**Background**

Police and army bomb disposal teams need a heavy tracked robot that goes to a suspect object in their place. It climbs into the building, lifts or drags the object clear, or fires a water-jet disrupter at it. A state purchasing office buys ten a year for several teams.

**Goals**

- Climb stairs of 35 degrees with 200 mm steps, and drive at 0.8 km/h or more on the flat.
- Reach 1.8 m to either side of its centreline and 2.3 m above the floor, working all round without moving the vehicle.
- Lift 30 kg at full stretch without tipping on level ground, and 60 kg with the arm folded.
- Grip objects up to 250 mm wide.
- Give the operator views ahead, astern, at the grip and from above.
- Run for 4 hours at 24 V, and recharge on board from 230 V.

**Constraints**

- Pass a doorway 800 mm wide and fit a goods lift 2.0 m deep, with the disrupter mounted.
- Weigh at most 550 kg, for the response van's ramp.
- Carry the teams' disrupter: barrel 44 mm, with two 56 mm collars 92 mm apart. A shot loads its mount with 9 kN. It must come off for loading.
- Survive that recoil, and knocks against the arm, without broken drives.
- One stop button must halt all motion and disarm the disrupter, whatever the software does.
- Work in rain. Battery ventilation follows EN 62485.
- Batteries must be an ordinary trade size, and should not add a fire beside the device if fragments hit them.
- Works cost: at most €120,000 each.
- The maker is a small machine-building shop. It can spend €10,000 in all on dedicated tooling.

---

## What a call-out asks

Three cases size the robot: its own weight on 35 degree stairs, 30 kg at full stretch, and a 9 kN shot from the arm. I expect about 572 kg, and use that for the loads.

| Choice | Option | At the brief's limits | Result |
|---|---|---|---|
| Tracks | Fixed, 1,290 mm on the floor | Turning asks 0.6 × 5,610 N × 1.29 m / 4 = 1,086 N m every time | Loses |
| | 915 mm, plus tilting front tracks | 770 N m with the fronts raised | Chosen |
| Arm drives | Motors at elbow and wrist | About 10 kg at each joint adds 185 N m; the shoulder alone carries some 1,280 N m | Loses |
| | Strain-wave joint units | Compact, but three large ones eat into €120,000 | Loses |
| | All three motors in the turret, chains up the arm | The shoulder's worm carries about 560 N m | Chosen |
| Batteries | Lithium | Saves some 70 kg, but may burn when holed | Loses |
| | Sealed lead, case size 27 | 110 kg | Chosen |

## Up the stairs, round the landing

At 35 degrees, stair edges with 200 mm steps lie about 350 mm apart. The 915 mm between first and last road wheels therefore always bridges two. Raised 40 degrees, the front tracks hold their nose axles 346 mm up, well above a step. A self-locking 6 kN screw actuator tilts them. Its shortest lever is 120 mm, which gives 720 N m.

The belts are steel-corded and toothed, so wet rubber cannot slip on the sprocket. Horns on each belt run between wheel and guide disc and hold it sideways. The two middle wheels on each side hang on sprung arms.

## Thirty kilograms at arm's length

The links are 648 and 591 mm long, and the jaw tips lie 600 mm beyond the wrist. Chains with equal sprockets tie elbow and wrist to the turret. Each worm then carries only its own link's lever: of the payload, the shoulder's takes 30 × 9.81 × 0.648 = 191 N m. The gripper also keeps its attitude while the arm rises.

Needs for the arm include its estimated weight.

| Axis | Needs, N m | Rated, N m |
|---|---|---|
| Each track, on stairs | 572 × 9.81 × sin 35° × 0.0955 / 2 = 154 | 220 |
| Shoulder worm | 560 | 1,180 |
| Elbow worm | 365 | 640 |
| Wrist worm | 170 | 280 |
| Roll, load 100 mm off axis | 29 | 40 |
| Camera tilt | 1.7 | 4 |

The shoulder's rating is 0.8 N m from a 250 W motor × 100 × 35 × 0.8 × 0.53. A matched bearing pair locates each of these three worms at one end, and a roller bearing lets the other end float, so heat does not change the preload.

On a 45.8 mm sprocket radius the elbow's chain pulls 365 / 0.0458 = 8 kN, so it is the reinforced 40 kN type. The wrist's chains pull 3.7 kN and are plain, at 29 kN.

The chains also set the links' section. They stand 108 mm high over their plates, in 114 mm inside, and two run side by side in the lower link. Bending and the chains' pull then give only about 14 MPa at the milled ends, across the bolt holes.

## When the arm is hit, or fires

The barrel lies 170 mm above the upper arm's axis, so a shot puts about 1,500 N m on the elbow. No worm here should take that. Disc springs therefore pinch the shoulder's, elbow's and wrist's worm wheels on their hubs as slipping clutches. Twelve stacks at the shoulder give 12 × 9 kN × 0.1 × 2 faces × 62 mm = 1,340 N m. Six at the elbow give 670, and four at the wrist 445. Angle sensors read the hubs, behind the clutches, so a slip does not lose the arm's position.

The turret's clutch also slips at 670 N m. That is 155 N m at its pinion, and the gearbox bears 180 for a moment.

The roll's clutch is simpler. A corrugated spring ring grips the roll gear on its tube and slips at 50 N m, between the 40 that the drive is rated for and the 60 that it bears for a moment. The gripper turns without end, so after a slip the operator only sets its angle again by eye.

The disrupter lies in open saddles. Its collars bear on the ends of a sliding carriage, so the recoil passes by form and not by clamping. The carriage runs back 35 mm against a hydraulic buffer. With two cap screws out, the disrupter lifts off.

## Jaws

Parallel links keep the pads square to the load from closed to 300 mm. One worm between two wheels drives both jaws and locks them. At 70 N m on a 150 mm link each jaw presses with 467 N. With rubber at friction 0.7 the pair holds 653 N, against 589 N for 60 kg.

## Power, cables and the stop

Four 12 V, 90 Ah batteries make 24 V and 180 Ah, or 4.3 kWh. Everything for the arm passes a slip ring in the turret's 50 mm spindle bore. From there one cable runs through the hollow joint shafts. A second runs outside in clips, with slack turns at shoulder and elbow. There are no hoses.

The stop button's first contact breaks the coils of the main contactor and of a relay. That takes supply from the drives and from every spring brake, so the brakes close. Its second contact cuts the firing unit's only supply.

## What ten a year allows

Set-ups cost more than metal, so pieces repeat: three equal worms, four equal clutch plates, and one joint head and shaft for both elbow and wrist. The tooling money goes to one extrusion die, shared by both links. Castings would need a pattern for each housing.

| Pieces | Material | Process and what it asks |
|---|---|---|
| Hull sides, tub | S355 | Laser cut, tub bent, welded; 8 mm inside bends |
| Wheels | 6061 | Turned; the front ones' tooth grooves have round floors for an 8 mm cutter |
| Track sprockets, swing arms | 7075 | Turned or milled |
| Turret drum; spindle | 6061; C45 | Turned |
| Turret box's cheeks and end plates, joint housings | 6061 | Milled from plate or block; rounded pockets |
| Links | 6063 | Extruded, ends milled to fit the housings |
| Worms | 42CrMo4 | Turned, thread hardened, journals ground |
| Jaws, jaw links | 7075 | Jaws milled, links laser cut |
| Shoulder and elbow caps, junction box, wrist cover | PA12 | Nylon powder printing, no mould |

Gearmotors, bronze worm wheels, chains, belts, bearings, struts, actuator and slip rings are bought.

## Building it and getting back in

The hull is welded and painted first. Axles, track drives, wheels and belts follow, then batteries and the electronics tray. The turret bearing is built on the front deck, which is then screwed down. The turret box, arm, wrist, gripper and cradle come last. Dowelled pairs are mostly reamed together and stay together.

The rear lid opens to the electronics. Two batteries lie beneath their tray; the other two lie under the turret's deck and are harder to reach. The turret box's lid gives access to the arm's clutch screws. A hatch in each link reaches the chain turnbuckles.

## Against the brief

- **Stairs:** torque met, 154 of 220 N m; balance to be tested.
- **Speed:** met, 0.98 km/h.
- **Reach:** met, 1,993 mm out and 2,543 mm up.
- **All round:** met on level ground, as the slip ring lets the turret turn without end; astern the arm must pass over the antennas, which stand up to 1,076 mm high. Across a 35 degree slope, full load and stretch would ask over 700 N m of the turret, which is rated at 380, so the arm is folded on stairs.
- **30 kg:** torque met. To the side, over the wheels' outer edges, the righting moment is an estimated 1.5 times the tipping moment; to be tested.
- **60 kg folded:** missed with wet jaws; the rest to be tested. Pitching it asks 318 N m of the wrist for the load alone, above its rating, so shoulder and elbow must lift while the wrist stands. The load's middle must lie within 40 / 589 = 0.068 m of the roll axis, to keep to the roll drive's rating; beyond 50 / 589 = 0.085 m its weight turns the gripper. The jaws' hold has only a tenth to spare, and less if the rubber is wet. The grip drive must give 589 / 0.7 × 0.15 = 126 N m a jaw for a moment, which the worm then locks in; that holds twice the load dry and all of it down to friction 0.35. Its worm, wheels and links must be recalculated for that, and whether so strong a gearhead still fits the roll tube's 50 mm bore must be checked.
- **Grip:** met, 300 mm.
- **Views:** met, with four cameras. Raised beyond about 30 degrees, the left front track stands in front of the forward one, and the head camera must look ahead instead.
- **Doorway:** met, 687 mm with the arm ahead; the cradle overhangs the left track by 17 mm.
- **Lift:** met, 1,740 mm with the front tracks level and the arm folded.
- **Mass:** missed, by about 22 kg. Lead batteries are the price of the fire requirement. The welded hull, some 75 kg of steel, must become aluminium: made half as thick again, because it is weaker, that saves 75 × (1 − 1.5 × 2.7 / 7.85) = 36 kg. Its strength, the robot's mass and the sideways tipping ratio must then be worked out again.
- **4 hours at 24 V:** to be tested; the mean draw must stay near 0.9 kW. The charger is on board.
- **Disrupter:** fit and removal met; recoil to be tested.
- **Knocks:** missed at the jaws and the camera head, which have no clutch; the rest to be tested. On the camera's front end, 8 / 0.186 = 43 N already brings its tilt drive to its peak torque, so pan and tilt must each get a slipping hub. The other clutches' settings depend on the grease, and the shoulder's wheel has little left when it slips: an estimated 600 of 660 MPa. A knock on one open jaw can put 445 / 0.6 × 0.15 = 111 N m on the roll drive before the wrist yields, and one at the jaw's root 445 / 0.335 × 0.15 = 199 N m on the jaws' drive. The roll's spring ring slips long before that. Between the jaws' links there is no room for a clutch, so the dowels that tie wheels to links must become shear pins, which hold the 126 N m grip and break before the teeth do. A broken pin drops the load, so loads must be carried low. Each clutch must be set by its measured slip, the roll's by grinding the ring's seat on its tube, and the pins proved by breaking some.
- **Stop:** met by its circuit, without software.
- **Rain:** to be tested. Gaskets, seals and glands close the housings, but the hull vents are only IP44, so no hosing there.
- **Ventilation:** met, 25 cm² in and out against 24. EN 62485 wants openings in opposite walls, or 2 m apart in one, and in the rear wall alone they would be under 0.4 m apart. So the air enters through the hull's front wall, 290 mm up, and leaves through the rear one, 405 mm up, past all four batteries. At the front wall the front belts reach only 210 mm up. They run outside the pivot brackets, which stand between them and the inlet and keep their mud off it.
- **Batteries:** met for trade size; lead chosen for the fire risk. Its watery acid does not burn, but that a holed, shorted battery lights nothing isn't shown: a charged one must be shot through.
- **Tooling:** not costed; one extrusion die, no casting patterns. A mould charge for the ribbed belts would come on top, so both makers must quote before I order either.
- **€120,000:** not costed. Worm drives, repeated pieces and bought gearmotors serve it, but the limit stays open until bought parts, metal and shop hours are added up, before release.

The model that follows still has the steel hull, the weaker grip drive and the jaws' and camera's drives unprotected from knocks. I will not release it until all three are changed.

design.py (build123d, millimetres) builds the pieces and their assembly, and ends with product, the parts list, where each made piece names the folder of its shop programs. Its other words: bodies: what moves as one, the first standing still; joins: how the copies of a body hold; joints: a tree, each at 0 in the pose drawn; stops: copies that meet at the end of a range; loops: pins that close a linkage; couples: gears, screws, belts and cables; followers: pushed along until they touch; cables: drawn only; order: each copy with the way it comes from, and how far; show: about six seconds of the product at work; yearly: how many are made in a year; spec: the ratings, loads, sizes and flows of such a product; drives: what moves each axis; tools: tool points with their payload; tolerances: datums, sizes and fits that matter, by piece. Part 1 of 6:

FILE: design.py
"""Heavy tracked bomb disposal robot. x is its left, y its rear, z up; the origin lies under the first road wheels."""

from collections import defaultdict
from contextlib import contextmanager
from functools import cache
from math import acos, atan2, cos, degrees, hypot, pi, radians, sin, tan

from build123d import *


# ---------------------------------------------------------------- pose
FRONT_TILT = 22  # front tracks above level
TURRET_TURN = 116  # the arm's heading from +x
LOWER_RISE = 112  # lower arm above level
UPPER_RISE = 8  # upper arm and gripper above level
JAW_ANGLE = 18.75  # jaw links from the gripper's axis
CAMERA_PAN = -10
CRADLE_YAW = 15

# ---------------------------------------------------------------- hull
HULL_HALF, HULL_FRONT, HULL_REAR = 225, 116, 981
HULL_FLOOR, HULL_TOP = 74, 448
SIDE_PLATE, TUB_SHEET, TUB_BEND = 8, 5, 8
HULL_INNER = HULL_HALF - SIDE_PLATE
FLOOR = HULL_FLOOR + TUB_SHEET
FRAME_TOP = HULL_TOP + 8
DECK = FRAME_TOP + 10
DECK_SPLIT = 556
HATCH = (400, 815)  # opening of the deck frame
DECK_SCREWS = [(s * 209, y) for s in (-1, 1) for y in (240, 410, 500)] + [(x, 129) for x in (-120, 120)]
LID_SCREWS = [(s * 209, y) for s in (-1, 1) for y in (740, 820)] + [(x, 968) for x in (-209, 0, 209)]
CLAMPS = [(s * 209, y) for s in (-1, 1) for y in (165, 630, 915)]
CLAMP_SCREWS, CLAMP_SIDE_Z, CLAMP_LEG = [(0, -22), (0, 22)], 436, 4
STRIP_SCREWS = [(x, DECK_SPLIT - 14) for x in (-180, -60, 60, 180)]
BRACKET_X, BRACKET_SCREWS = 87, (110, 190, 270, 350)
LUG_X, LUG_SCREWS = 53, (385, 425)
TIE_SCREWS = [(60, 175), (95, 175)]
FRONT_GLANDS, REAR_GLANDS, MOTOR_GLANDS = [(-130, 400)], [(-25, 405), (25, 405), (0, 378)], [(-75, 405), (75, 405)]
FRONT_CAMERA = (155, 385)
CAMERA_SCREWS = [(-25, 0), (25, 0)]
STOP_BUTTON, PANEL, DECK_GLAND = (150, 440), (168, 350), (-125, 490)
PANEL_SCREWS = [(x, y) for x in (-22, 22) for y in (-32, 32)]
ANTENNA_FOOT, FOOT_SCREWS = (153, 935), [(-18, -8), (18, -8)]
POST_SCREWS, POST_HEIGHT, POST_SHEET, POST_BEND, ANTENNA_AT = [(-18, 16), (18, 16)], 275, 6, 10, 28
AIR_IN, AIR_OUT, ISOLATOR = (0, 290), (150, 405), (-70, 290)  # the batteries' air inlet, in the front wall; their air outlet and main switch, in the rear wall
DECK_EARTH, HULL_EARTH = (170, 280), (150, 170)
GASKET, GASKET_GAP = 2.5, 2  # free and fitted

# ---------------------------------------------------------------- running gear
WHEEL_PITCH, AXLE_HEIGHT = 305, 105
TOOTH_PITCH, TOOTH_HEIGHT, TOOTH_ROOT, TOOTH_FLANK, CORD = 20, 5, 10.15, 20, 1.425  # the belts' inner teeth are ISO 17396 T20; the cords lie that far behind their roots
PULLEY_TEETH, SPROCKET_TEETH = 26, 30
GROOVE_PLAY, GROOVE_ROUND = 0.6, 1.2  # of the wheels' grooves: beside each flank, and the radius of their edges
PULLEY_TREAD, SPROCKET_TREAD = (teeth * TOOTH_PITCH / pi - 2 * CORD for teeth in (PULLEY_TEETH, SPROCKET_TEETH))
WHEEL_TREAD, ROLLER_TREAD, NOSE_TREAD = PULLEY_TREAD - 2 * TOOTH_HEIGHT, 110, 133  # plain wheels run on the tips of the teeth
WHEEL_X, WHEEL_WIDTH, WHEEL_HUB, HUB_FACE, DISC_SCREWS_PCD = 265, 40, 86, 62, 76
HUB_BEARING, HUB_BEARING_AT = (25, 52, 37), 15
ROAD_WHEELS = [(k * WHEEL_PITCH, AXLE_HEIGHT) for k in range(4)]
ROLLERS = [(255, 339), (885, 339)]
TENSION_TRAVEL, TONGUE, SLIDE_NUT = 25, 28, 15  # a jack screw raises the front roller in a slot: 31 mm of belt from end to end
AXLE_BODY, JACK_LUG, JACK_OUT, JACK_LENGTH = 42, 20, 17, 90
NOSE_TRAVEL = 10  # an eccentric pushes the nose wheel along a slot: 40 mm of belt from end to end
SPROCKET = (1140, 300)
BELT_X, BELT_WIDTH, FRONT_BELT_X, FRONT_BELT_WIDTH = 235, 90, 135, 85
CARCASS, RIB_PITCH = 10, 42
RIB_HEIGHT = AXLE_HEIGHT - PULLEY_TREAD / 2 - CARCASS
HORN_WIDTH, HORN_HEIGHT = 18, 16  # guide horns along a belt's outer edge run between each wheel and its disc, with 2 of play to each
FLANGE_X, FLANGE_THICK = 223, 8  # the flange between the front belt and the main one
SWING_PIVOT, STRUT_FOOT, STRUT_LENGTH = (-140, 15), (140, 80), 160  # from the wheel's axis
SWING_X, SWING_THICK, SWING_PLAY, STRUT_X = 232, 25, 0.2, 272
STRUT_EYE, STRUT_STROKE = 25, 30
FRONT_LENGTH, FRONT_PLATE_X, FRONT_SWING = 375, 100, 40
PULLEY_X, PULLEY_SCREWS_PCD, PULLEY_GRIP = 128, 106, 16
PULLEY_FLOAT = 1  # the wheel's hub bearing locates the pulley, whose own bearing stands that far off the axle's shoulder
CROSS_SPAN, CROSS_SCREWS = (288, 338), [(299, 0), (327, 0)]
ROD_PIN, TRUNNION = (260, -17), (58, 492)  # on the front frame; on the hull
EYE_HALF, EYE_REACH, EYE_START = 45, 395, 272
GEARBOX_CENTRES, MOTOR_X, MOTOR_TOP, GEARBOX_PCD, GEARBOX_BACK = 63, 165, 750, 95, 65
BUMPER_SCREWS = [(x, z) for x in (-30, 30) for z in (-35, 35)]

# ---------------------------------------------------------------- inside the hull
BATTERY, BATTERY_ROW, NEST_THICK = (306, 169, 210), 587, 5
BATTERY_YS = [BATTERY_ROW + (k - 1.5) * (BATTERY[1] + 0.2) for k in range(4)]
POLE_X, POLE_TOP = 120, BATTERY[2] + 10
BATTERY_PILLARS = [(0, 228), (0, 946)]
BAR_SHEET, PAD_FREE, PAD_FITTED = 4, 10, 7
BAR_Z = FLOOR + BATTERY[2] + PAD_FITTED
TRAY_Z, TRAY_PILLARS = 335, [(x, y) for x in (-180, 180) for y in (590, 930)]
BOARD, BOARD_SCREWS = (100, 70), [(x, y) for x in (-45, 45) for y in (-30, 30)]
DRIVE_BOARDS, CONTROL_BOARD = [(-110, 610), (0, 610), (110, 610), (-110, 695), (110, 695)], (0, 695)
AMPLIFIERS, CONTACTOR, FUSE, DRIVE_FUSES = [(-110, 875), (110, 875)], (0, 790), (-110, 794), (-110, 754)
RETURN_DIODE = (0, 745)
CONVERTER, RADIOS, CHARGER = (110, 772), [(0, 858), (0, 915)], (0, 172)
UNIT_SIZES = {"amplifier": (100, 120, 45), "contactor": (56, 60, 70), "diode": (56, 20, 22), "fuse": (80, 30, 35), "converter": (90, 50, 30), "radio": (70, 46, 25), "charger": (220, 60, 150), "terminals": (70, 24, 28), "firing": (70, 46, 25)}

# ---------------------------------------------------------------- turret
TURRET_Y, DRUM_DIAMETER, DRUM_HEIGHT, DRUM_PCD = 310, 220, 120, 185
TURRET_BEARING, TURRET_BEARINGS_AT = (90, 140, 32), (4, 75)
TURRET_SEAL = (105, 140, 12)  # DIN 3760
TURRET_MODULE, TURRET_TEETH, PINION_TEETH = 3, 78, 18
GEAR_LOW, GEAR_HIGH = -47, -22  # the turret gear's faces, from the deck
PINION_HUB, PINION_KEY = (44, -60, -10), 45  # the hub's diameter and its ends
LINING, LINING_SEAT, TURRET_STACKS = 2, 120, 6  # of the turret's clutch
PINION_X = -TURRET_MODULE * (TURRET_TEETH + PINION_TEETH) / 2
TURRET_GEAR_PCD, SHIM = 70, 0.5
RING_FLANGE, RING_PCD, RING_LOW = (68, 4), 60, -65  # the turret's slip ring: its flange, its screws and its lower end
RING_SCREWS, STAY_POSTS, STAY_SHEET = [(-8, -17), (8, -17)], [(-20, -135), (20, -135)], 1  # from the turret's axis
TURRET_PILOT, PILOT_RING = 62, (2.5, -4.5)  # the gearmotor's pilot in the deck; its O-ring's cord and height
DRUM_COVER_AT, DRUM_COVER_SCREWS = 65, [(x, y) for x in (-14, 14) for y in (-22, 0, 22)]
TURRET_MOTOR_SCREWS = [(x, y) for x in (0, -45) for y in (-42, 42)]
BASE_Z, BASE_THICK = 600, 15
SHOULDER_AHEAD, SHOULDER_Z = 155, 705
BOX_LEFT, BOX_RIGHT, BOX_TOP, BOX_HALF, BOX_WALL = 120, -222, 835, 80, 20
BOX_LOW, BOX_HIGH = SHOULDER_Z - BASE_Z - BASE_THICK, SHOULDER_Z - BOX_TOP  # from the shoulder axis, downward
CHIN = ((BOX_HALF, 15), (50, BOX_LOW))
CHEEKS = ((95, 25), (-10, 25), (-116, 20), (BOX_RIGHT, 20))  # right face and thickness
CHEEK_LINES = [z + t / 2 for z, t in CHEEKS]
REAR_ROWS, FRONT_ROWS, LID_ROWS, BASE_ROWS, CHIN_ROWS = (62, -45, -112), (-50, -112), (-45, 45), (-45, 25), (-22, 22)
DOWEL_ROW, LID_EDGE, LID_PANEL = -80, 88, 6  # the dowels between cheeks and end plates; the lid's middle screws; its raised panel
WORM_LINES = (60, -50, -160)
WORM_MODULE, WORM_TEETH, WORM_PITCH_D, WORM_FACE = 4, 35, 40, 30
WORM_CENTRES = (WORM_MODULE * WORM_TEETH + WORM_PITCH_D) / 2
CLUTCH_SEAT, CLUTCH_FACE, CLUTCH_PCD, CLUTCH_THICK = 115, 132, 104, 12
CLUTCH_PIN_PCD, CLUTCH_PIN_DEPTH, CLUTCH_PIN_HOLE = 103, 13, 8.03  # the dowels on which a clutch plate slides
STACK_FREE, STACK_FITTED, STACK_COUNTS = 9.2, 7.7, (12, 6, 4)  # the clutches' disc springs
INNER_BORE = 12  # the arm cable's way through the inner shaft
MOTOR_PCD, MOTOR_PILOT, WORM_CAP_PCD, WORM_CAP_THICK, SIDE_CAP_PCD = 80, 44, 66, 7, 84
JUNCTION = (-21, -5, 148, 200, 64)  # middle, length, width and height of the junction box
JUNCTION_SCREWS = [(x, y) for x in (-82, 42) for y in (-93, 83)]
TERMINALS_X, SENSOR_LEADS = -44, (-28, 14)

# ---------------------------------------------------------------- arm
CHAIN_PITCH, CHAIN_TEETH, CHAIN_WIDTH, HEAVY_CHAIN_WIDTH = 19.05, 15, 22.7, 25.2  # ISO 606 12B
CHAIN_RADIUS = CHAIN_PITCH / 2 / sin(pi / CHAIN_TEETH)
LOWER_LINKS, UPPER_LINKS = 34, 31
LOWER_LENGTH, UPPER_LENGTH = LOWER_LINKS * CHAIN_PITCH, UPPER_LINKS * CHAIN_PITCH
LOWER_BACK, ROOT_BACK, HEAD_BACK = 123, 120, 10  # back faces of the joint housings, to the turret's left
SECTION_DEPTH, SECTION_WIDTH, SECTION_START = 130, 80, 69
SKIN, FLUTE = 3, 2.5  # the extrusion is that much larger all round, and its grooves that deep; its ends are milled to size, below the grooves
SIDE_WALL, FACE_WALL = 8, 4  # at the milled ends
TURNBUCKLE, CHAIN_WINDOW, HATCH_SCREWS = 6, (130, 54, 62), [(x, z) for x in (-72, 72) for z in (-20, 20)]  # pitches that it spans; length, width and middle of the window over it
HATCH_THICK, DRAIN = 3, 3.5
HOUSING_BACK, HOUSING_FLOOR = 15, 29
HOUSING_THICK = HOUSING_BACK + SECTION_WIDTH
JOINT_RADIUS, JOINT_NECK, SHOULDER_RADIUS, SHOULDER_NECK = 75, 125, 95, 150
NECK_BOLTS, NECK_BOLTS_BACK = (37, 73), (13, 43)
STOP_WIDTH, STOP_SCREWS = 11, (-35, 35)
COVER_THICK, CAP_HEIGHT = 5, 55
INNER_CHAIN, OUTER_CHAIN = 48.5, 76  # chain planes from the back face
JOINT_BEARING, JOINT_PCD, RETAINER_PCD, SHOULDER_PCD = (55, 90, 26), 84, 102, 102
NEEDLE_BEARING, NEEDLE_AT, COVER_DOWELS = (30, 47, 17), 6, [(x, s * (JOINT_RADIUS - 5)) for x in (0, 40) for s in (-1, 1)]  # the elbow's outboard bearing
SLIPPER_SCREWS = [(0, -14), (0, 14)]
CLIPS, CLIP_REACH = [(180, 26), (345, 0)], 16  # the yellow cable's clips, along and above the upper arm's axis
LOWER_CLIPS, BASE_CLIPS, POST_CLIP = [(x, 0) for x in (200, 370, 490)], [(-60, 102), (75, BOX_LEFT)], (55, 105)  # the outer arm cable's
OUTLET, OUTLET_AT = 22, 24

# ---------------------------------------------------------------- wrist and gripper
WRIST_LEFT, WRIST_RIGHT, WRIST_HALF = 62, -50, 60
GRIPPER_LINE = HEAD_BACK - 3 - WRIST_LEFT
ROLL_MODULE, ROLL_TEETH, ROLL_PINION_TEETH = 2, 54, 20
ROLL_MOTOR_X = -ROLL_MODULE * (ROLL_TEETH + ROLL_PINION_TEETH) / 2
OVAL = (-22, 168, 124, 50)  # middle, width, height and corner radius of the wrist's gear case
GEAR_PLATE_SCREWS = [(x, y) for x in (-34, 34) for y in (-44, 44)]
WRIST_COVER_SCREWS = [(x, s * y) for x, y in ((-60, 42), (-86, 30)) for s in (-1, 1)]
WRIST_COVER_DEPTH, SLIP_RING_SCREWS = 95, [(-13, 0), (13, 0)]
ROLL_LEAD = (-72, 34)  # where the roll motor's lead passes the gear plate
WRIST_GLAND = (-55, 0)
SMALL_MOTOR_PCD, ROLL_FLANGE, ROLL_PCD = 32, 100, 78
GRIP_MODULE, GRIP_TEETH, GRIP_WORM_D, GRIP_WORM_HALF, GRIP_FACE = 2.5, 24, 30, 13, 20
INNER_PIVOT = ((GRIP_MODULE * GRIP_TEETH + GRIP_WORM_D) / 2, 185)
LINK_STAGGER = (38, -22)
OUTER_PIVOT = (INNER_PIVOT[0] + LINK_STAGGER[0], INNER_PIVOT[1] + LINK_STAGGER[1])
LINK_LENGTH, LINK_THICK, LINK_DOWEL = 150, 8, 19
PLATE_GAP, PLATE_THICK = 18.5, 8
PLATE_SCREWS = [(-32, 138), (32, 138), (-11, 225), (11, 225)]
GRIP_CAMERA_SCREWS = [(-16, 158), (16, 158)]
JAW_LENGTH, JAW_FACE, PAD_THICK, FACING_THICK, PAD_SCREWS = 273, -25, 6, 3, (150, 240)

# ---------------------------------------------------------------- camera head and tool cradle
POST_AT, POST_PCD, POST_TALL = (-45, 80), 70, 73
MAST_FOOT_SCREWS = [(x, y) for x in (18, 55) for y in (48, 78)]
HEAD_SIZE, TILT_HEIGHT, HEAD_LID_SCREWS = (80, 96, 92), 54, [(x, y) for x in (-32, 32) for y in (28, 80)]
HEAD_BEARING, HEAD_WALL, HUB_SCREWS = (45, 58, 7), 16, [(-15, 4), (15, 4)]
CAMERA_AT, MAIN_CAMERA_SCREWS = (52, 45), [(-5, 52), (25, 52)]  # outward and upward from the tilt shaft's shoulder
TILT_LEAD = (0, TILT_HEIGHT - 14)  # where the tilt motor's lead passes the lid
CRADLE_AT, CRADLE_HEIGHT = (250, 118), 170
PEDESTAL_BOLTS, PEDESTAL_DOWELS = [(x, y) for x in (244, 330) for y in (47, 83)], [(270, 47), (304, 83)]  # on the upper arm
BED_SCREWS, BED_DOWELS, FIRING_UNIT = [(x, y) for x in (10, 74) for y in (-32, 32)], [(42, -32), (42, 32)], (150, 0)  # on the cradle
RECOIL, BREECH, BUFFER_END = 35, 110, 75
YOKES, ROD_HALF, DAMPER_SIDE, CARRIAGE_AT, YOKE_DROP = (-45, 445), 50, 98, 290, 42
YOKE_SCREWS, EAR = (-36, 36), (18, 46)
BARREL, COLLAR, CARRIAGE_HALF = 44, (56, 12), 46  # a collar on the barrel lies against each end of the carriage
CARRIAGE_SPLIT, CARRIAGE_TOP, CARRIAGE_SCREWS = 18, 44, (-31, 31)  # above the barrel's axis; beside it

# ---------------------------------------------------------------- standards
PITCH = {3: 0.5, 4: 0.7, 5: 0.8, 6: 1, 8: 1.25, 10: 1.5, 12: 1.75}
TAP_DRILL = {3: 2.5, 4: 3.3, 5: 4.2, 6: 5, 8: 6.8, 10: 8.5, 12: 10.2}
CLEAR = {3: 3.4, 4: 4.5, 5: 5.5, 6: 6.6, 8: 9, 10: 11, 12: 13.5}
COUNTERBORE = {4: 8, 5: 9.5, 6: 11, 8: 14.5, 10: 17.5}
CAP_HEAD = {3: (5.5, 2.5), 4: (7, 3), 5: (8.5, 4), 6: (10, 5), 8: (13, 6), 10: (16, 8), 12: (18, 10)}  # ISO 4762: head, key
BUTTON_HEAD = {4: (7.6, 2.2, 2.5), 5: (9.5, 2.75, 3), 6: (10.5, 3.3, 4), 8: (14, 4.4, 5), 10: (17.5, 5.5, 6)}  # ISO 7380
CIRCLIP = {25: (23.9, 1.2), 30: (28.6, 1.5), 45: (42.5, 1.75), 50: (47, 2), 55: (52, 2), 70: (67, 2.5)}  # DIN 471: groove, thickness
HEX_HEAD = {6: (10, 4), 10: (16, 6.4), 12: (18, 7.5)}  # ISO 4017: across, high
KEY = {4: (4, 2.5), 8: (7, 4), 10: (8, 5), 14: (9, 5.5), 16: (10, 6)}  # DIN 6885: height, depth in the shaft
LEAD_IN = 0.5
RUNNING = 0.04  # comes off the shaft
PRESSED = 0.04  # goes on a bush or dowel
DRIVEN = 0.08  # goes on a turned pin that is pressed into an arm
TIGHT = 0.02  # interference of a bearing's ring in its seat
KEYED = 0.08  # comes off the seat of a keyed hub
SPIGOT = 0.1  # comes off a pilot that screws hold, or a seat that is glued
DOWEL_HOLE = {"size": "H7", "position": 0.02}  # where two pieces are reamed apart
GLAND_HOLE, WIDE_GLAND_HOLE = 16.5, 20.5  # for M16 and M20 x 1.5 to EN 62444
SOCKET = 16  # in a motor's terminal box
ARM_CABLE_BEND = 21.5  # the inner arm cable's tightest radius

STEEL, S355, C45, CRMO = "mild steel S235", "structural steel S355", "steel C45", "alloy steel 42CrMo4"
ALU, ALU_SHEET, ALU_HARD, STAINLESS, BRONZE = "aluminium 6061-T6", "aluminium 5052-H32", "aluminium 7075-T6", "stainless steel 303", "phosphor bronze"
BLUE, BLACK, GREY, BEIGE = "#1f5596 paint", "#1c1d20 paint", "#4a4d52 paint", "#cfc6b2 paint"
BRIGHT, DARK_STEEL, RUBBER, BLACK_PLASTIC = "aluminium", "blackened steel", "black rubber", "#1c1d20 plastic"

# ================================================================ modelling helpers
pieces, makers, tapped = {}, {}, []


def listed(name, facts):
    """Enters a piece in the parts list; a bought one also lists the threads that were tapped in it."""

    def enter(build):
        @cache
        def make():
            tapped.clear()
            shape = build()
            if tapped and "bought" in facts:
                facts["threads"] = list(tapped)
            return shape

        make.name, make.facts = name, facts
        pieces[name], makers[name] = facts, make
        return make

    return enter


def made(name, material, finish, **more):
    return listed(name, {"folder": name.lower().replace(" ", "_"), "material": material, "finish": finish, **more})


def bought(name, what, finish=None, **more):
    return listed(name, {"bought": what, **({"finish": finish} if finish else {}), **more})


def polar(radius, angle, about=(0, 0)):
    return (about[0] + radius * cos(radians(angle)), about[1] + radius * sin(radians(angle)))


def circle_of(count, pcd, first=0, about=(0, 0)):
    return [polar(pcd / 2, first + 360 * k / count, about) for k in range(count)]


def shifted(points, by):
    return [(x + by[0], y + by[1]) for x, y in points]


def top(z):
    return Plane.XY.offset(z)


def under(z):
    """A face that looks down; its second coordinate is -y."""
    return Plane((0, 0, z), x_dir=(1, 0, 0), z_dir=(0, 0, -1))


def flipped(points):
    return [(x, -y) for x, y in points]


def facing(origin, normal):
    return Plane(origin, z_dir=normal)


def outline(points, radius=0):
    """A polygon; a corner's third value, or else radius, rounds it."""
    if sum(a[0] * b[1] - b[0] * a[1] for a, b in zip(points, points[1:] + points[:1])) < 0:
        points = points[::-1]
    with BuildSketch() as sketch:
        Polygon(*[p[:2] for p in points], align=None)
        for p in points:
            if r := p[2] if len(p) > 2 else radius:
                fillet(sketch.vertices().sort_by_distance(p[:2])[0], r)
    return sketch.sketch


def tangents(circles):
    """For circles (x, y, radius) in anticlockwise order: the angles at which a taut band meets and leaves each."""
    leave = [degrees(atan2(b[1] - a[1], b[0] - a[0]) - acos((a[2] - b[2]) / hypot(b[0] - a[0], b[1] - a[1]))) for a, b in zip(circles, circles[1:] + circles[:1])]
    return [(leave[k - 1], leave[k - 1] + (leave[k] - leave[k - 1]) % 360) for k in range(len(circles))]


def wrap(circles, grow=0):
    """The face inside a taut band round the circles."""
    arcs = [[polar(c[2] + grow, t, c) for t in (a, (a + b) / 2, b)] for c, (a, b) in zip(circles, tangents(circles))]
    with BuildSketch() as sketch:
        with BuildLine():
            for arc, after in zip(arcs, arcs[1:] + arcs[:1]):
                ThreePointArc(*arc)
                Line(arc[2], after[0])
        make_face()
    return sketch.sketch


def rounded_box(width, height, radius, middle=(0, 0)):
    with BuildSketch() as sketch:
        with Locations(middle):
            RectangleRounded(width, height, radius) if radius else Rectangle(width, height)
    return sketch.sketch


def slot(middle, length, width, angle=0):
    with BuildSketch() as sketch:
        with Locations(middle):
            SlotOverall(length, width, rotation=angle)
    return sketch.sketch


def pad(sketch, z0, z1, plane=Plane.XY, mode=Mode.ADD):
    extrude(plane.offset(z0) * sketch, z1 - z0, dir=plane.z_dir, mode=mode)


def pocket(sketch, z0, z1, plane=Plane.XY):
    pad(sketch, z0, z1, plane, Mode.SUBTRACT)


def block(x0, x1, y0, y1, z0, z1, radius=0, mode=Mode.ADD):
    pad(rounded_box(x1 - x0, y1 - y0, radius, ((x0 + x1) / 2, (y0 + y1) / 2)), z0, z1, mode=mode)


def revolved(points, plane=Plane.XY):
    """A solid of revolution about the plane's normal, from (radius, height) corners."""
    section = Face(Wire.make_polygon([(r, 0, z) for r, z in points]))
    return plane.location * Solid.revolve(section, 360, Axis.Z)


def turned(start, outside, inside=(), edge=LEAD_IN, plane=Plane.XY):
    """A turned body from z = start. outside and inside list (diameter, z where it ends); its edges are chamfered."""

    def side(steps):
        ends = [start] + [z for _, z in steps]
        return [p for (d, z), z0 in zip(steps, ends) for p in ((d / 2, z0), (d / 2, z))]

    corners = side(outside) + side(inside or [(0, outside[-1][1])])[::-1]
    points = []
    for a, b, c in zip(corners[-1:] + corners[:-1], corners, corners[1:] + corners[:1]):
        before, after = Vector(*a) - Vector(*b), Vector(*c) - Vector(*b)
        if edge and b[0] > 0 and after.cross(before).Z > 0 and min(before.length, after.length) > 2 * edge:
            points += [tuple(Vector(*b) + way.normalized() * edge)[:2] for way in (before, after)]
        else:
            points.append(b)
    add(revolved(points, plane))


def groove(diameter, z0, z1):
    add(revolved([(diameter / 2, z0), (diameter / 2 + 4, z0), (diameter / 2 + 4, z1), (diameter / 2, z1)]), mode=Mode.SUBTRACT)


def circlip_groove(shaft, z, way=1):
    """A DIN 471 groove that begins at z and lies to that side of it."""
    diameter, thick = CIRCLIP[shaft]
    groove(diameter, *sorted((z, z + way * (thick + 0.15))))


def sink(plane, points, section):
    tool = revolved(section)
    add([plane.location * Pos(*p) * tool for p in points], mode=Mode.SUBTRACT)


def drill(plane, points, diameter, depth):
    sink(plane, points, [(0, 0), (diameter / 2, 0), (diameter / 2, -depth), (0, -depth)])


def seat(plane, points, diameter, depth):
    """A bore that fits, with its lead-in."""
    r = diameter / 2
    sink(plane, points, [(0, 0), (r + LEAD_IN, 0), (r, -LEAD_IN), (r, -depth), (0, -depth)])


def counterbore(plane, points, size, depth, sunk=None):
    r, head, sunk = CLEAR[size] / 2, COUNTERBORE[size] / 2, sunk or size + 0.5
    sink(plane, points, [(0, 0), (head, 0), (head, -sunk), (r, -sunk), (r, -depth), (0, -depth)])


def tap(plane, points, size, depth, through=False):
    """Tapped holes; a blind one is drilled three pitches deeper and ends in the drill's point."""
    r, core, floor = size / 2, TAP_DRILL[size] / 2, depth + 3 * PITCH[size]
    end = [(0, -depth)] if through else [(core, -depth), (core, -floor), (0, -floor - core * tan(radians(20)))]
    sink(plane, points, [(0, 0), (r, 0), (r, -depth), *end])
    for x, y in points:
        ends = [[round(v, 3) for v in plane.from_local_coords((x, y, z))] for z in (0, -depth)]
        tapped.append({"male": False, "d": size, "pitch": PITCH[size], "from": ends[0], "to": ends[1]})


def pin_holes(plane, points, diameter, depth):
    """Blind reamed holes that end in the drill's point."""
    r = diameter / 2
    sink(plane, points, [(0, 0), (r, 0), (r, -depth), (0, -depth - r * tan(radians(20)))])


def keyseat(shaft, width, length, z, way=1):
    """A keyseat on the +x or -x side of a shaft along z."""
    pocket(slot((0, z), length, width, 90), shaft / 2 - KEY[width][1], shaft / 2 + 1, Plane((0, 0, 0), x_dir=(0, way, 0), z_dir=(way, 0, 0)))


def keyway_depth(bore, width):
    return bore / 2 + KEY[width][0] - KEY[width][1] + 0.3


def keyway(bore, width, z0, z1, way=1):
    block(*sorted((0, way * keyway_depth(bore, width))), -width / 2, width / 2, z0, z1, mode=Mode.SUBTRACT)


def backlash(module):
    return 0.1 * module


def gear_teeth(module, teeth, z0, z1):
    """Cuts 20 degree involute gaps in a blank. A tooth stands on +x."""
    pitch, pressure = module * teeth / 2, radians(20)
    base, root = pitch * cos(pressure), pitch - 1.25 * module

    def half_gap(r):
        roll = acos(min(1, base / r))
        return degrees(pi / 2 / teeth + backlash(module) / 2 / pitch - (tan(pressure) - pressure) + tan(roll) - roll)

    foot = max(base, root)
    radii = [foot + (pitch + 1.15 * module - foot) * k / 5 for k in range(6)]
    flanks = [[Vector(*polar(r, s * half_gap(r))) for r in radii] for s in (-1, 1)]
    floor = [Vector(*polar(root, s * half_gap(root))) for s in (-1, 1)]
    edges = [*(Edge.make_spline(f) for f in flanks), Edge.make_line(flanks[0][-1], flanks[1][-1]), Edge.make_line(*floor)]
    edges += [Edge.make_line(p, f[0]) for p, f in zip(floor, flanks) if foot > root]
    gap = Solid.extrude(Face(Wire(edges)), (0, 0, z1 - z0 + 2))
    add([Pos(0, 0, z0 - 1) * Rot(0, 0, (k + 0.5) * 360 / teeth) * gap for k in range(teeth)], mode=Mode.SUBTRACT)


def worm_gap(module):
    """Width of a worm's groove at its root; it holds all the backlash of the pair."""
    return pi * module / 2 - 2.5 * module * tan(radians(20)) + backlash(module) / 2


def worm_wheel(module, teeth, worm_d, face, bore):
    """A throated wheel, whose flanks are the envelope of its right-hand worm and touch it along a line. A tooth stands on +x."""
    pitch, centres, rim = module * teeth / 2, (module * teeth + worm_d) / 2, module * (teeth + 3) / 2

    def flank(radius, z, side, tip):
        """The farthest that the worm's thread sweeps to that side, on a circle of the wheel."""
        angles = []
        for k in range(81):
            y = centres - radius + (tip - centres + radius) * k / 80
            along = side * (pi * module / 4 - (hypot(y, z) - worm_d / 2) * tan(radians(20))) + module * atan2(z, y) / 2
            roll = acos(min(1, (centres - y) / radius))
            angles += [side * (t - (radius * sin(t) - along) / pitch) for t in (-roll, roll)]
        return Vector(*polar(radius, side * degrees(max(angles))), z)

    def section(z):
        tip = ((worm_d / 2 + 1.25 * module) ** 2 - z * z) ** 0.5
        root = centres - tip + 0.1 * module
        flanks = [[flank(root + (rim + 0.5 - root) * k / 6, z, side, tip) for k in range(7)] for side in (-1, 1)]
        return Wire([Edge.make_spline(flanks[0]), Edge.make_line(flanks[0][-1], flanks[1][-1]), Edge.make_spline(flanks[1][::-1]), Edge.make_line(flanks[1][0], flanks[0][0])])

    turned(-face / 2, [(2 * rim, face / 2)], [(bore, face / 2)], edge=0)
    Torus(centres, worm_d / 2 - module, mode=Mode.SUBTRACT)
    gap = Solid.make_loft([section((face + 1) * k / 6) for k in range(-3, 4)])
    add([Rot(0, 0, (k + 0.5) * 360 / teeth) * gap for k in range(teeth)], mode=Mode.SUBTRACT, clean=False)


def worm_thread(module, diameter, turns, half, core):
    """A right-hand thread on a shaft of the diameter core, cut that many turns to each side of z = 0, where its groove crosses +x.
    Beyond half, it runs out in a chamfer."""
    crest = diameter / 2 + module
    end = half + crest - core / 2
    add(revolved([(0, -end), (core / 2, -end), (crest, -half), (crest, half), (core / 2, end), (0, end)]))
    lead, root, tip = pi * module, diameter / 2 - 1.25 * module, diameter / 2 + 1.2 * module
    low, high = worm_gap(module) / 2, worm_gap(module) / 2 + (tip - root) * tan(radians(20))
    section = Face(Wire.make_polygon([(root, 0, -low), (tip, 0, -high), (tip, 0, high), (root, 0, low)]))
    turn = Solid.sweep(section, Edge.make_helix(lead, lead, diameter / 2), is_frenet=True)
    for k in range(-turns, turns):
        add(Pos(0, 0, k * lead) * turn, mode=Mode.SUBTRACT, clean=False)


# ================================================================ standard parts
# Stainless screws are A4-80. All but the carriage cap's go in with thread locker, which also seals those that pass a wall.
def hexagon(across):
    return outline([polar(across / 2 / cos(pi / 6), 60 * k) for k in range(6)])


@cache
def screw(size, length, grade=""):
    @bought(f"Screw M{size}x{length}{grade}", f"ISO4762 M{size}x{length}{grade}", DARK_STEEL if grade else "stainless steel")
    def make():
        head, key = CAP_HEAD[size]
        with BuildPart() as part:
            add(revolved([(0, -length), (size * 0.4, -length), (size / 2, size * 0.1 - length), (size / 2, 0), (head / 2, 0), (head / 2, size * 0.9), (head / 2 - size * 0.1, size), (0, size)]))
            pocket(hexagon(key), size * 0.45, size)
        return part.part

    return make


@cache
def button(size, length):
    @bought(f"Button screw M{size}x{length}", f"ISO7380 M{size}x{length}", "stainless steel")
    def make():
        head, high, key = BUTTON_HEAD[size]
        with BuildPart() as part:
            add(revolved([(0, -length), (size * 0.4, -length), (size / 2, size * 0.1 - length), (size / 2, 0), (head / 2, 0), (head / 2, high * 0.15), (head * 0.42, high * 0.6), (key * 0.65, high), (0, high)]))
            pocket(hexagon(key), high * 0.4, high)
        return part.part

    return make


@cache
def hex_screw(size, length, grade=""):
    @bought(f"Hex screw M{size}x{length}{grade}", f"ISO4017 M{size}x{length}{grade}", DARK_STEEL if grade else "stainless steel")
    def make():
        across, high = HEX_HEAD[size]
        with BuildPart() as part:
            add(revolved([(0, -length), (size * 0.4, -length), (size / 2, size * 0.1 - length), (size / 2, 0), (0, 0)]))
            pad(hexagon(across), 0, high)
        return part.part

    return make


@cache
def set_screw(size, length):
    @bought(f"Set screw M{size}x{length}", f"ISO4026 M{size}x{length}", DARK_STEEL)
    def make():
        with BuildPart() as part:
            turned(-length, [(size, 0)], edge=size / 10)
            pocket(hexagon(size / 2), -size * 0.6, 0)
        return part.part

    return make


@cache
def nut(size):
    @bought(f"Nut M{size}", f"ISO4032 M{size}", "stainless steel")
    def make():
        across, high = {10: (16, 8.4), 12: (18, 10.8)}[size]
        with BuildPart() as part:
            pad(hexagon(across), 0, high)
            drill(top(high), [(0, 0)], size, high)
        return part.part

    return make


def ring_piece(name, what, bore, outside, width, finish="steel", edge=0, **more):
    @bought(name, what, finish, **more)
    def make():
        with BuildPart() as part:
            turned(0, [(outside, width)], [(bore, width)], edge)
        return part.part

    return make


@cache
def bearing(code, kind, bore, outside, width):
    what, split = f"{kind} {code}, {bore} x {outside} x {width}", round(bore + 0.4 * (outside - bore))
    return (ring_piece(f"Bearing {code} inner", what, bore, split, width, edge=0.6, material="steel"),
            ring_piece(f"Bearing {code} outer", what, split + 0.2, outside, width, edge=0.6, material="steel"))


@cache
def bush(bore, outside, length, flange, lip):
    """The flange stands on z = 0, the sleeve lies below it."""

    @bought(f"Bush {bore}x{length}", f"flanged bronze plain bush {bore} x {outside} x {length}", "bronze", material="bronze")
    def make():
        with BuildPart() as part:
            turned(-length, [(outside, 0), (flange, lip)], [(bore + 0.04, lip)], edge=0.3)
        return part.part

    return make


@cache
def circlip(shaft):
    diameter, thick = CIRCLIP[shaft]

    @bought(f"Circlip {shaft}", f"circlip DIN 471 {shaft} x {thick}", DARK_STEEL, material="spring steel", flexible=True)
    def make():
        with BuildPart() as part:
            turned(0, [(diameter + 4 + shaft / 8, thick)], [(diameter, thick)], edge=0)
            block(-1.5, 1.5, 0, shaft, 0, thick, mode=Mode.SUBTRACT)
        return part.part

    return make


@cache
def e_clip(diameter):
    outside, thick = {8: (16, 1), 12: (23, 1.3)}[diameter]

    @bought(f"E-clip {diameter}", f"DIN6799 {diameter}", DARK_STEEL)
    def make():
        with BuildPart() as part:
            turned(0, [(outside, thick)], [(diameter, thick)], edge=0)
            block(0, outside, -0.42 * diameter, 0.42 * diameter, 0, thick, mode=Mode.SUBTRACT)
        return part.part

    return make


@cache
def key(width, length, form="A"):
    """Form AB is square at its +y end."""

    @bought(f"Key {width}x{length}", f"parallel key DIN 6885 {form} {width} x {KEY[width][0]} x {length}, 42CrMo4", "steel", material="steel")
    def make():
        with BuildPart() as part:
            pad(slot((0, 0), length, width, 90), 0, KEY[width][0])
            if form == "AB":
                block(-width / 2, width / 2, 0, length / 2, 0, KEY[width][0])
        return part.part

    return make


WASHER = 5
make_washer = ring_piece("Washer M12", "heavy washer DIN 6340, 13 x 35 x 5", 13, 35, WASHER, "stainless steel", material="steel")
SWING_WASHER = 4
make_swing_washer = ring_piece("Washer M10", f"heavy washer DIN 6340, 10.5 x 28 x {SWING_WASHER}", 10.5, 28, SWING_WASHER, "stainless steel", material="steel")
KEEPER = 1.2
make_keeper = ring_piece("Washer M5", f"large washer ISO 7093, 5.3 x 15 x {KEEPER}", 5.3, 15, KEEPER, "stainless steel", 0, material="steel")


@cache
def sleeve(length, bore=10, outside=12):
    return ring_piece(f"Sleeve {bore}x{length}", f"bronze plain bush {bore} x {outside} x {length}", bore + 0.04, outside + PRESSED, length, "bronze", 0.3, material="bronze")


def dowel(name, diameter, length):
    @bought(name, f"ISO2338 {diameter}x{length}", "steel")
    def make():
        with BuildPart() as part:
            turned(0, [(diameter, length)], edge=diameter / 10)
        return part.part

    return make


make_dowel, make_turret_dowel = dowel("Dowel", 6, 36), dowel("Turret dowel", 8, 24)
make_flange_dowel, make_cover_dowel = dowel("Flange dowel", 10, 24), dowel("Cover dowel", 5, 16)


@bought("Earth tag", "ring terminal M5 between two toothed washers", "brass", material="brass")
def make_earth_tag():
    with BuildPart() as part:
        pad(wrap([(0, 0, 6), (0, 16, 3)]), 0, 3)
        drill(top(3), [(0, 0)], 5.3, 3)
    return part.part


def cable_clip(name, cable):
    @bought(name, f"rubber-lined P-clip for a {cable} mm cable", "stainless steel", grams=8)
    def make():
        """The cable runs along x."""
        with BuildPart() as part:
            turned(-6, [(cable + 4, 6)], [(cable, 6)], 0, facing((0, CLIP_REACH, cable / 2 + 2), (1, 0, 0)))
            block(-6, 6, -6, CLIP_REACH - 1, 0, 2, 1)
            drill(top(2), [(0, 0)], CLEAR[4], 2)
        return part.part

    return make


make_cable_clip, make_wide_clip = cable_clip("Cable clip", 10), cable_clip("Wide cable clip", 12)


@bought("Stand-off", "STANDOFF M3x8", "stainless steel")
def make_standoff():
    with BuildPart() as part:
        turned(0, [(4.2, 8)], [(3, 8)], edge=0)
    return part.part


def fine_thread(male, size, start, end):
    return [{"male": male, "d": size, "pitch": 1.5, "from": [0, 0, start], "to": [0, 0, end]}]


@cache
def gland(length, size=16):
    @bought(f"Gland M{size}x{length}", f"cable gland M{size} x 1.5, thread {length} long, with O-ring, IP68", BLACK_PLASTIC, material="PA6", threads=fine_thread(True, size, 0, -length))
    def make():
        with BuildPart() as part:
            turned(-length, [(size, 0), (size + 3, size + 2)])
            pad(hexagon(size + 4), 0, 4)
            drill(top(size + 2), [(0, 0)], {16: 10.5, 20: 12.5, 25: 18.5}[size], size + 2 + length)
        return part.part

    return make


@bought("Elbow gland", "swept 90 degree cable gland M16 x 1.5, thread 10 long, with O-ring, IP68", BLACK_PLASTIC, material="PA6", threads=fine_thread(True, 16, 0, -10))
def make_elbow_gland():
    """The cable leaves toward -x."""
    with BuildPart() as part:
        turned(-10, [(16, 0), (22, 4)], [(10.5, 4)], edge=0)
        with BuildSketch(top(4)):
            Circle(8)
            Circle(5.25, mode=Mode.SUBTRACT)
        revolve(axis=Axis((-ARM_CABLE_BEND, 0, 4), (0, -1, 0)), revolution_arc=90)
        turned(0, [(19, 12)], [(10.5, 12)], edge=0, plane=facing((-ARM_CABLE_BEND, 0, 4 + ARM_CABLE_BEND), (-1, 0, 0)))
    return part.part


@bought("Vent", "louvred vent M63 x 1.5 with gauze and O-ring, 25 cm2 free, IP44", BLACK_PLASTIC, material="PA6", threads=fine_thread(True, 63, 0, -10))
def make_vent():
    """Its slats fall outward, toward -y. EN 62485 asks 24 cm2 in and out for these batteries on charge."""
    with BuildPart() as part:
        for y in (-20, -7, 6, 19):
            pad(outline([(y + 7, 1), (y + 8, 1), (y - 7, 15), (y - 8, 15)]), -34, 34, Plane.YZ)
        Cylinder(34, 40, mode=Mode.INTERSECT)
        turned(-10, [(63, 0), (74, 16)], [(57, 0), (66, 16)], edge=1)
    return part.part


@cache
def grommet(wall):
    @bought(f"Grommet 9x{wall}", f"push-in cable grommet for a 9 mm hole in a {wall} mm wall", RUBBER, material="rubber")
    def make():
        with BuildPart() as part:
            turned(-wall, [(9 + 2 * PRESSED, 0), (13, 1.5)], [(4.5, 1.5)], edge=0.3)
        return part.part

    return make


@cache
def lock_nut(size):
    @bought(f"Lock nut M{size}", f"thin lock nut M{size} x 1.5", BLACK_PLASTIC, material="PA6", threads=fine_thread(False, size, 0, 4))
    def make():
        with BuildPart() as part:
            pad(hexagon(size + 5), 0, 4)
            drill(top(4), [(0, 0)], size, 4)
        return part.part

    return make


# ================================================================ hull
SWING_PINS = shifted(ROAD_WHEELS[1:3], SWING_PIVOT)
STRUT_PINS = shifted(ROAD_WHEELS[1:3], (STRUT_FOOT[0], STRUT_FOOT[1] + STRUT_LENGTH))
GEARBOX_SCREWS = circle_of(8, GEARBOX_PCD, 22.5)
CLAMP_HOLES = [p for at in CLAMPS for p in shifted(CLAMP_SCREWS, at)]
CLAMP_SIDE_HOLES = [(y, CLAMP_SIDE_Z) for x, y in CLAMP_HOLES if x > 0]
FRONT_WALL, REAR_WALL = Plane.XZ.offset(-HULL_FRONT), Plane.XZ.offset(-HULL_REAR + TUB_SHEET)
FRONT_BOLTS = [(s * BRACKET_X, z) for s in (-1, 1) for z in BRACKET_SCREWS] + [(s * LUG_X, z) for s in (-1, 1) for z in LUG_SCREWS]


def unit_screws(kind):
    return [(s * (UNIT_SIZES[kind][0] / 2 + 6), 0) for s in (-1, 1)]


@made("Hull side", S355, BLUE)
def make_hull_side():
    front, rear, low, ear = HULL_FRONT - 4, HULL_REAR + 4, HULL_FLOOR - 4, SPROCKET[0] + GEARBOX_BACK
    with BuildPart() as part:
        pad(outline([(front, low, 16), (rear, low, 16), (rear, 190, 20), (1090, 228, 20), (ear, 228, 20), (ear, 378, 20), (rear, 378, 10), (rear, HULL_TOP), (front, HULL_TOP)]), 0, SIDE_PLATE)
        drill(top(SIDE_PLATE), [ROAD_WHEELS[3], ROLLERS[1], *SWING_PINS, *STRUT_PINS], 20.3, SIDE_PLATE)
        pocket(slot(ROLLERS[0], TONGUE + 2 * TENSION_TRAVEL, 20.3, 90), 0, SIDE_PLATE)
        drill(top(SIDE_PLATE), [SPROCKET], 46, SIDE_PLATE)
        drill(top(SIDE_PLATE), shifted(GEARBOX_SCREWS, SPROCKET), CLEAR[8], SIDE_PLATE)
        tap(top(SIDE_PLATE), CLAMP_SIDE_HOLES, 6, SIDE_PLATE, through=True)
    return part.part


@made("Jack lug", S355, BLUE)
def make_jack_lug():
    """It is welded on under the front roller's slot; y is up, and z outward."""
    with BuildPart() as part:
        block(-15, 15, -JACK_LUG, 0, 0, JACK_OUT + 12)
        tap(facing((0, 0, JACK_OUT), (0, 1, 0)), [(0, 0)], 10, JACK_LUG, through=True)
    return part.part


@made("Hull tub", S355, BLUE)
def make_hull_tub():
    a, b, t, r = HULL_FRONT, HULL_REAR, TUB_SHEET, TUB_BEND
    with BuildPart() as part:
        pad(outline([(a, HULL_TOP), (a, HULL_FLOOR, r + t), (b, HULL_FLOOR, r + t), (b, HULL_TOP), (b - t, HULL_TOP), (b - t, FLOOR, r), (a + t, FLOOR, r), (a + t, HULL_TOP)]), -HULL_INNER, HULL_INNER, Plane.YZ)
        drill(FRONT_WALL, FRONT_BOLTS, CLEAR[10], t)
        drill(FRONT_WALL, shifted(CAMERA_SCREWS, FRONT_CAMERA), CLEAR[5], t)
        drill(FRONT_WALL, [*FRONT_GLANDS, FRONT_CAMERA], GLAND_HOLE, t)
        drill(REAR_WALL, REAR_GLANDS, GLAND_HOLE, t)
        drill(REAR_WALL, MOTOR_GLANDS, 25.5, t)
        drill(FRONT_WALL, [AIR_IN], 63.5, t)
        drill(REAR_WALL, [AIR_OUT], 63.5, t)
        drill(REAR_WALL, [ISOLATOR], 22.5, t)
        tap(top(FLOOR), [HULL_EARTH], 5, t, through=True)
        drill(top(FLOOR), BATTERY_PILLARS + TRAY_PILLARS, CLEAR[8], t)
        tap(top(FLOOR), shifted(unit_screws("charger"), CHARGER), 4, t, through=True)
    return part.part


@made("Deck frame", STEEL, BLUE)
def make_deck_frame():
    middle, thick = (0, (HULL_FRONT + HULL_REAR) / 2), FRAME_TOP - HULL_TOP
    with BuildPart() as part:
        pad(rounded_box(2 * HULL_HALF, HULL_REAR - HULL_FRONT, 4, middle), 0, thick)
        pocket(rounded_box(*HATCH, 15, middle), 0, thick)
        tap(top(thick), DECK_SCREWS + LID_SCREWS + CLAMP_HOLES, 6, thick, through=True)
    return part.part


@made("Front deck", S355, BLUE)
def make_front_deck():
    thick = DECK - FRAME_TOP
    face, turret, pinion = top(thick), (0, TURRET_Y), (PINION_X, TURRET_Y)
    with BuildPart() as part:
        block(-HULL_HALF, HULL_HALF, HULL_FRONT, DECK_SPLIT - 1, 0, thick, 4)
        drill(face, [turret], 150, thick)
        drill(face, circle_of(8, DRUM_PCD, 22.5, turret), CLEAR[10], thick)
        drill(face, circle_of(2, DRUM_PCD, 0, turret), 8, thick)  # the drum's dowels
        seat(face, [pinion], TURRET_PILOT, thick)
        drill(face, DECK_SCREWS + [p for p in CLAMP_HOLES if p[1] < DECK_SPLIT], CLEAR[6], thick)
        drill(face, [STOP_BUTTON], 22.5, thick)  # IEC 60947-5-1 panel hole
        drill(face, [PANEL, DECK_GLAND], GLAND_HOLE, thick)
        tap(face, STRIP_SCREWS + shifted(TURRET_MOTOR_SCREWS, pinion), 6, thick, through=True)
        tap(face, shifted(PANEL_SCREWS, PANEL), 4, thick, through=True)
        tap(face, [DECK_EARTH, *shifted(STAY_POSTS, turret)], 5, thick, through=True)
    return part.part


LID_HOLES = LID_SCREWS + [p for p in CLAMP_HOLES if p[1] > DECK_SPLIT]
FEET = [(s * ANTENNA_FOOT[0], ANTENNA_FOOT[1]) for s in (-1, 1)]


@made("Rear lid", ALU, BLUE)
def make_rear_lid():
    with BuildPart() as part:
        block(-HULL_HALF, HULL_HALF, DECK_SPLIT + 1, HULL_REAR, 0, 8, 4)
        drill(top(8), LID_HOLES, CLEAR[6], 8)
        tap(top(8), [p for at in FEET for p in shifted(FOOT_SCREWS, at)], 6, 8, through=True)
    return part.part


@made("Lid gasket", "rubber EPDM", RUBBER)
def make_lid_gasket():
    a, b, y0, y1 = HULL_HALF, HATCH[0] / 2, DECK_SPLIT + 1, (HULL_FRONT + HULL_REAR + HATCH[1]) / 2
    with BuildPart() as part:
        pad(outline([(-a, y0), (-b, y0), (-b, y1, 15), (b, y1, 15), (b, y0), (a, y0), (a, HULL_REAR, 4), (-a, HULL_REAR, 4)]), 0, GASKET)
        drill(top(GASKET), LID_HOLES, CLEAR[6], GASKET)
    return part.part


@made("Seam gasket", "rubber EPDM", RUBBER)  # between the deck's edge and the lid's
def make_seam_gasket():
    with BuildPart() as part:
        block(-HULL_HALF, HULL_HALF, 0, DECK - FRAME_TOP, 0, GASKET)
    return part.part

@made("Deck strip", ALU, BLUE)
def make_deck_strip():
    with BuildPart() as part:
        block(-HULL_HALF, HULL_HALF, DECK_SPLIT - 28, DECK_SPLIT + 26, 0, 15)
        block(-HULL_HALF + 14, HULL_HALF - 14, DECK_SPLIT - 4, DECK_SPLIT + 14, 8, 15, 8.5, Mode.SUBTRACT)  # rain gutter
        counterbore(top(15), STRIP_SCREWS, 6, 15)
    return part.part


@made("Lid clamp", ALU, BLUE)
def make_lid_clamp():
    """An angle over the deck's edge, which lies toward +x."""
    edge, drop = HULL_HALF - CLAMPS[-1][0], CLAMP_SIDE_Z - DECK
    with BuildPart() as part:
        pad(outline([(-14, 0), (edge, 0), (edge, drop - 9), (edge + CLAMP_LEG, drop - 9), (edge + CLAMP_LEG, 8), (-14, 8)]), -38, 38, Plane.XZ)
        drill(top(8), CLAMP_SCREWS, CLEAR[6], 8)
        drill(Plane.YZ.offset(edge + CLAMP_LEG), [(y, drop) for _, y in CLAMP_SCREWS], CLEAR[6], CLAMP_LEG)
    return part.part


@made("Pivot bracket", ALU, BLUE)
def make_pivot_bracket():
    with BuildPart() as part:
        pad(outline([(HULL_FRONT, 88), (HULL_FRONT, 375), (92, 375, 8), (52, 205, 60), (-42, 140, 36), (-42, 65, 38), (40, 65, 60)]), -10, 10)
        seat(top(10), [ROAD_WHEELS[0]], 40, 20)
        drill(top(10), TIE_SCREWS, CLEAR[8], 20)
        for z in BRACKET_SCREWS:
            tap(facing((HULL_FRONT, z, 0), (1, 0, 0)), [(0, 0)], 10, 18)
        tap(facing((0, 65, 0), (0, -1, 0)), [(0, 0)], 8, 22, through=True)
    return part.part


@made("Bracket tie", ALU, BLUE)
def make_bracket_tie():
    half, z = BRACKET_X - 10, TIE_SCREWS[0][1]
    with BuildPart() as part:
        block(-half, half, 45, 110, z - 10, z + 10)
        for s in (-1, 1):
            for y, _ in TIE_SCREWS:
                tap(facing((s * half, y, z), (s, 0, 0)), [(0, 0)], 8, 17)
    return part.part


@made("Actuator lug", ALU, BRIGHT)
def make_actuator_lug():
    y, z = TRUNNION
    with BuildPart() as part:
        pad(outline([(HULL_FRONT, 368), (HULL_FRONT, 462, 8), (y + 22, z + 26, 20), (y - 26, z + 26, 22), (y - 26, z - 24, 22), (82, 430, 40), (82, 368, 6)]), -10, 10)
        seat(top(10), [TRUNNION], 18, 20)
        for v in LUG_SCREWS:
            tap(facing((HULL_FRONT, v, 0), (1, 0, 0)), [(0, 0)], 10, 18)
    return part.part


@bought("Drive camera", "colour driving camera 12 V with two 24 V LED lamps, on its gasket, IP67", "#23262c paint", grams=450)
def make_drive_camera():
    with BuildPart() as part:
        pad(rounded_box(96, 40, 12), 0, 26)
        turned(26, [(32, 36)], [(0, 33), (24, 36)])
        for s in (-1, 1):
            turned(26, [(24, 31)], [(0, 29), (19, 31)], plane=Plane((s * 33, 0, 0)))
        tap(under(0), CAMERA_SCREWS, 5, 10)
    return part.part


@bought("Stop button", "emergency stop button 22 mm, two breaking contacts", "#c0281e plastic", grams=80, threads=fine_thread(True, 22, 0, -20))
def make_stop_button():
    with BuildPart() as part:
        turned(-35, [(20, -20), (22, 0), (32, 12), (20, 22), (40, 36)], edge=1.5)
    return part.part


@bought("Switch panel", "panel with key switch, arming key, lamps and fused 230 V charging inlet with earth, on its gasket, IP67", "#a9a6a0 paint", grams=250)
def make_switch_panel():
    with BuildPart() as part:
        pad(rounded_box(56, 78, 5), 0, 6)
        turned(6, [(28, 14), (22, 30)], plane=Plane((6, 10, 0)))
        for x in (-10, 0, 10):
            turned(6, [(7, 11)], plane=Plane((x, -22, 0)))
        drill(top(6), PANEL_SCREWS, CLEAR[4], 6)
    return part.part


@made("Antenna foot", ALU, "#9a7a55 paint")
def make_antenna_foot():
    with BuildPart() as part:
        pad(outline([(-34, 28, 2), (-34, -28, 18), (34, -28, 18), (34, 28, 2)]), 0, 30)
        counterbore(top(30), FOOT_SCREWS, 6, 30)
        for x, z in POST_SCREWS:
            tap(facing((x, 28, z), (0, 1, 0)), [(0, 0)], 6, 14)
    return part.part


@made("Antenna post", S355, "zinc steel")
def make_antenna_post():
    """An inverted Y with its top bent back as a shelf; its front face is y = 0."""
    t, h = POST_SHEET, POST_HEIGHT
    with BuildPart() as part:
        pad(outline([(-50, 2), (50, 2), (50, 50, 10), (16, 115, 10), (16, h - 30), (-16, h - 30), (-16, 115, 10), (-50, 50, 10)]), -t, 0, Plane.XZ)
        pad(outline([(0, h - 30), (t, h - 30), (t, h - t, POST_BEND), (ANTENNA_AT + 12, h - t), (ANTENNA_AT + 12, h), (0, h, POST_BEND + t)]), -16, 16, Plane.YZ)
        for s in (-1, 1):
            pocket(outline([(s * 9, 34), (s * 36, 34), (s * 36, 48), (s * 9, 102)], 3), -t, 0, Plane.XZ)
        pocket(slot((0, 185), 100, 8, 90), -t, 0, Plane.XZ)
        drill(Plane.XZ, POST_SCREWS, CLEAR[6], t)
        drill(top(h), [(0, ANTENNA_AT)], 10.5, t)
    return part.part


def antenna(name, what, length):
    @bought(name, what, "#e8e6dc plastic", grams=length, threads=[{"male": True, "d": 10, "pitch": 1.5, "from": [0, 0, 0], "to": [0, 0, -16]}])
    def make():
        with BuildPart() as part:
            turned(-16, [(10, 0), (24, 25), (19, length)], edge=1)
        return part.part

    return make


make_data_antenna = antenna("Data antenna", "rod antenna 433 MHz, M10 stud", 335)
make_video_antenna = antenna("Video antenna", "rod antenna 2.4 GHz, M10 stud", 165)


# ================================================================ batteries and electronics
@bought("Battery", "sealed lead battery 12 V 90 Ah, case size 27, 306 x 169 x 210 at most", "#55585c plastic", grams=27500)
def make_battery():
    with BuildPart() as part:
        pad(rounded_box(*BATTERY[:2], 8), 0, BATTERY[2])
        for s in (-1, 1):
            turned(BATTERY[2], [(18, POLE_TOP)], plane=Plane((s * POLE_X, 0, 0)))
            tap(top(POLE_TOP), [(s * POLE_X, 0)], 8, 12)
    return part.part


@bought("Terminal fuse", "battery terminal fuse 100 A 58 V under its cap, on an M8 stud", "#c0281e plastic", grams=60, threads=[{"male": True, "d": 8, "pitch": 1.25, "from": [0, 0, 0], "to": [0, 0, -10]}])
def make_terminal_fuse():
    with BuildPart() as part:
        turned(-10, [(8, 0), (24, 20)], edge=0.8)
    return part.part


@bought("Isolator", "battery main switch 48 V 250 A with key and O-ring, IP67", "#c0281e plastic", grams=200, threads=fine_thread(True, 22, 0, 14))
def make_isolator():
    with BuildPart() as part:
        turned(-32, [(48, 0), (22, 14), (14, 22)], edge=1)
        pad(rounded_box(19, 6, 2), 22, 40)
    return part.part


def pillar(length):
    with BuildPart() as part:
        turned(0, [(20, length)])
        tap(top(length), [(0, 0)], 8, 18)
        tap(under(0), [(0, 0)], 8, 18)
    return part.part


@made("Battery pillar", ALU, BRIGHT)
def make_battery_pillar():
    return pillar(BAR_Z - FLOOR - NEST_THICK)


@made("Bar hook", ALU, BRIGHT)
def make_bar_hook():
    """The battery bar's fork slides under its head, so that the bar comes out through the hatch."""
    neck = BAR_Z - FLOOR - NEST_THICK
    with BuildPart() as part:
        turned(0, [(20, neck + 12)])
        groove(13, neck, neck + BAR_SHEET + 0.5)
        tap(under(0), [(0, 0)], 8, 18)
    return part.part


@made("Tray pillar", ALU, BRIGHT)
def make_tray_pillar():
    return pillar(TRAY_Z - FLOOR - NEST_THICK)


@made("Battery nest", ALU_SHEET, BRIGHT)
def make_battery_nest():
    with BuildPart() as part:
        pad(rounded_box(390, 748, 10, (0, BATTERY_ROW)), 0, NEST_THICK)
        pocket(rounded_box(BATTERY[0] + 0.8, BATTERY_YS[3] - BATTERY_YS[0] + BATTERY[1] + 0.8, 6, (0, BATTERY_ROW)), 0, NEST_THICK)
        drill(top(NEST_THICK), BATTERY_PILLARS + TRAY_PILLARS, CLEAR[8], NEST_THICK)
    return part.part


def channel(half, reach, t):
    """The section of a bent channel that stands on its web."""
    return outline([(-half, reach), (-half, 0, 2 * t), (half, 0, 2 * t), (half, reach), (half - t, reach), (half - t, t, t), (t - half, t, t), (t - half, reach)])


@made("Battery bar", S355, "zinc steel")
def make_battery_bar():
    (_, front), (_, rear) = BATTERY_PILLARS
    with BuildPart() as part:
        pad(channel(30, 21, BAR_SHEET), -rear - 9, 7 - front, Plane.XZ)
        drill(top(BAR_SHEET), [(0, rear)], CLEAR[8], BAR_SHEET)
        pocket(slot((0, front - 8), 30, 13.6, 90), 0, BAR_SHEET)
    return part.part
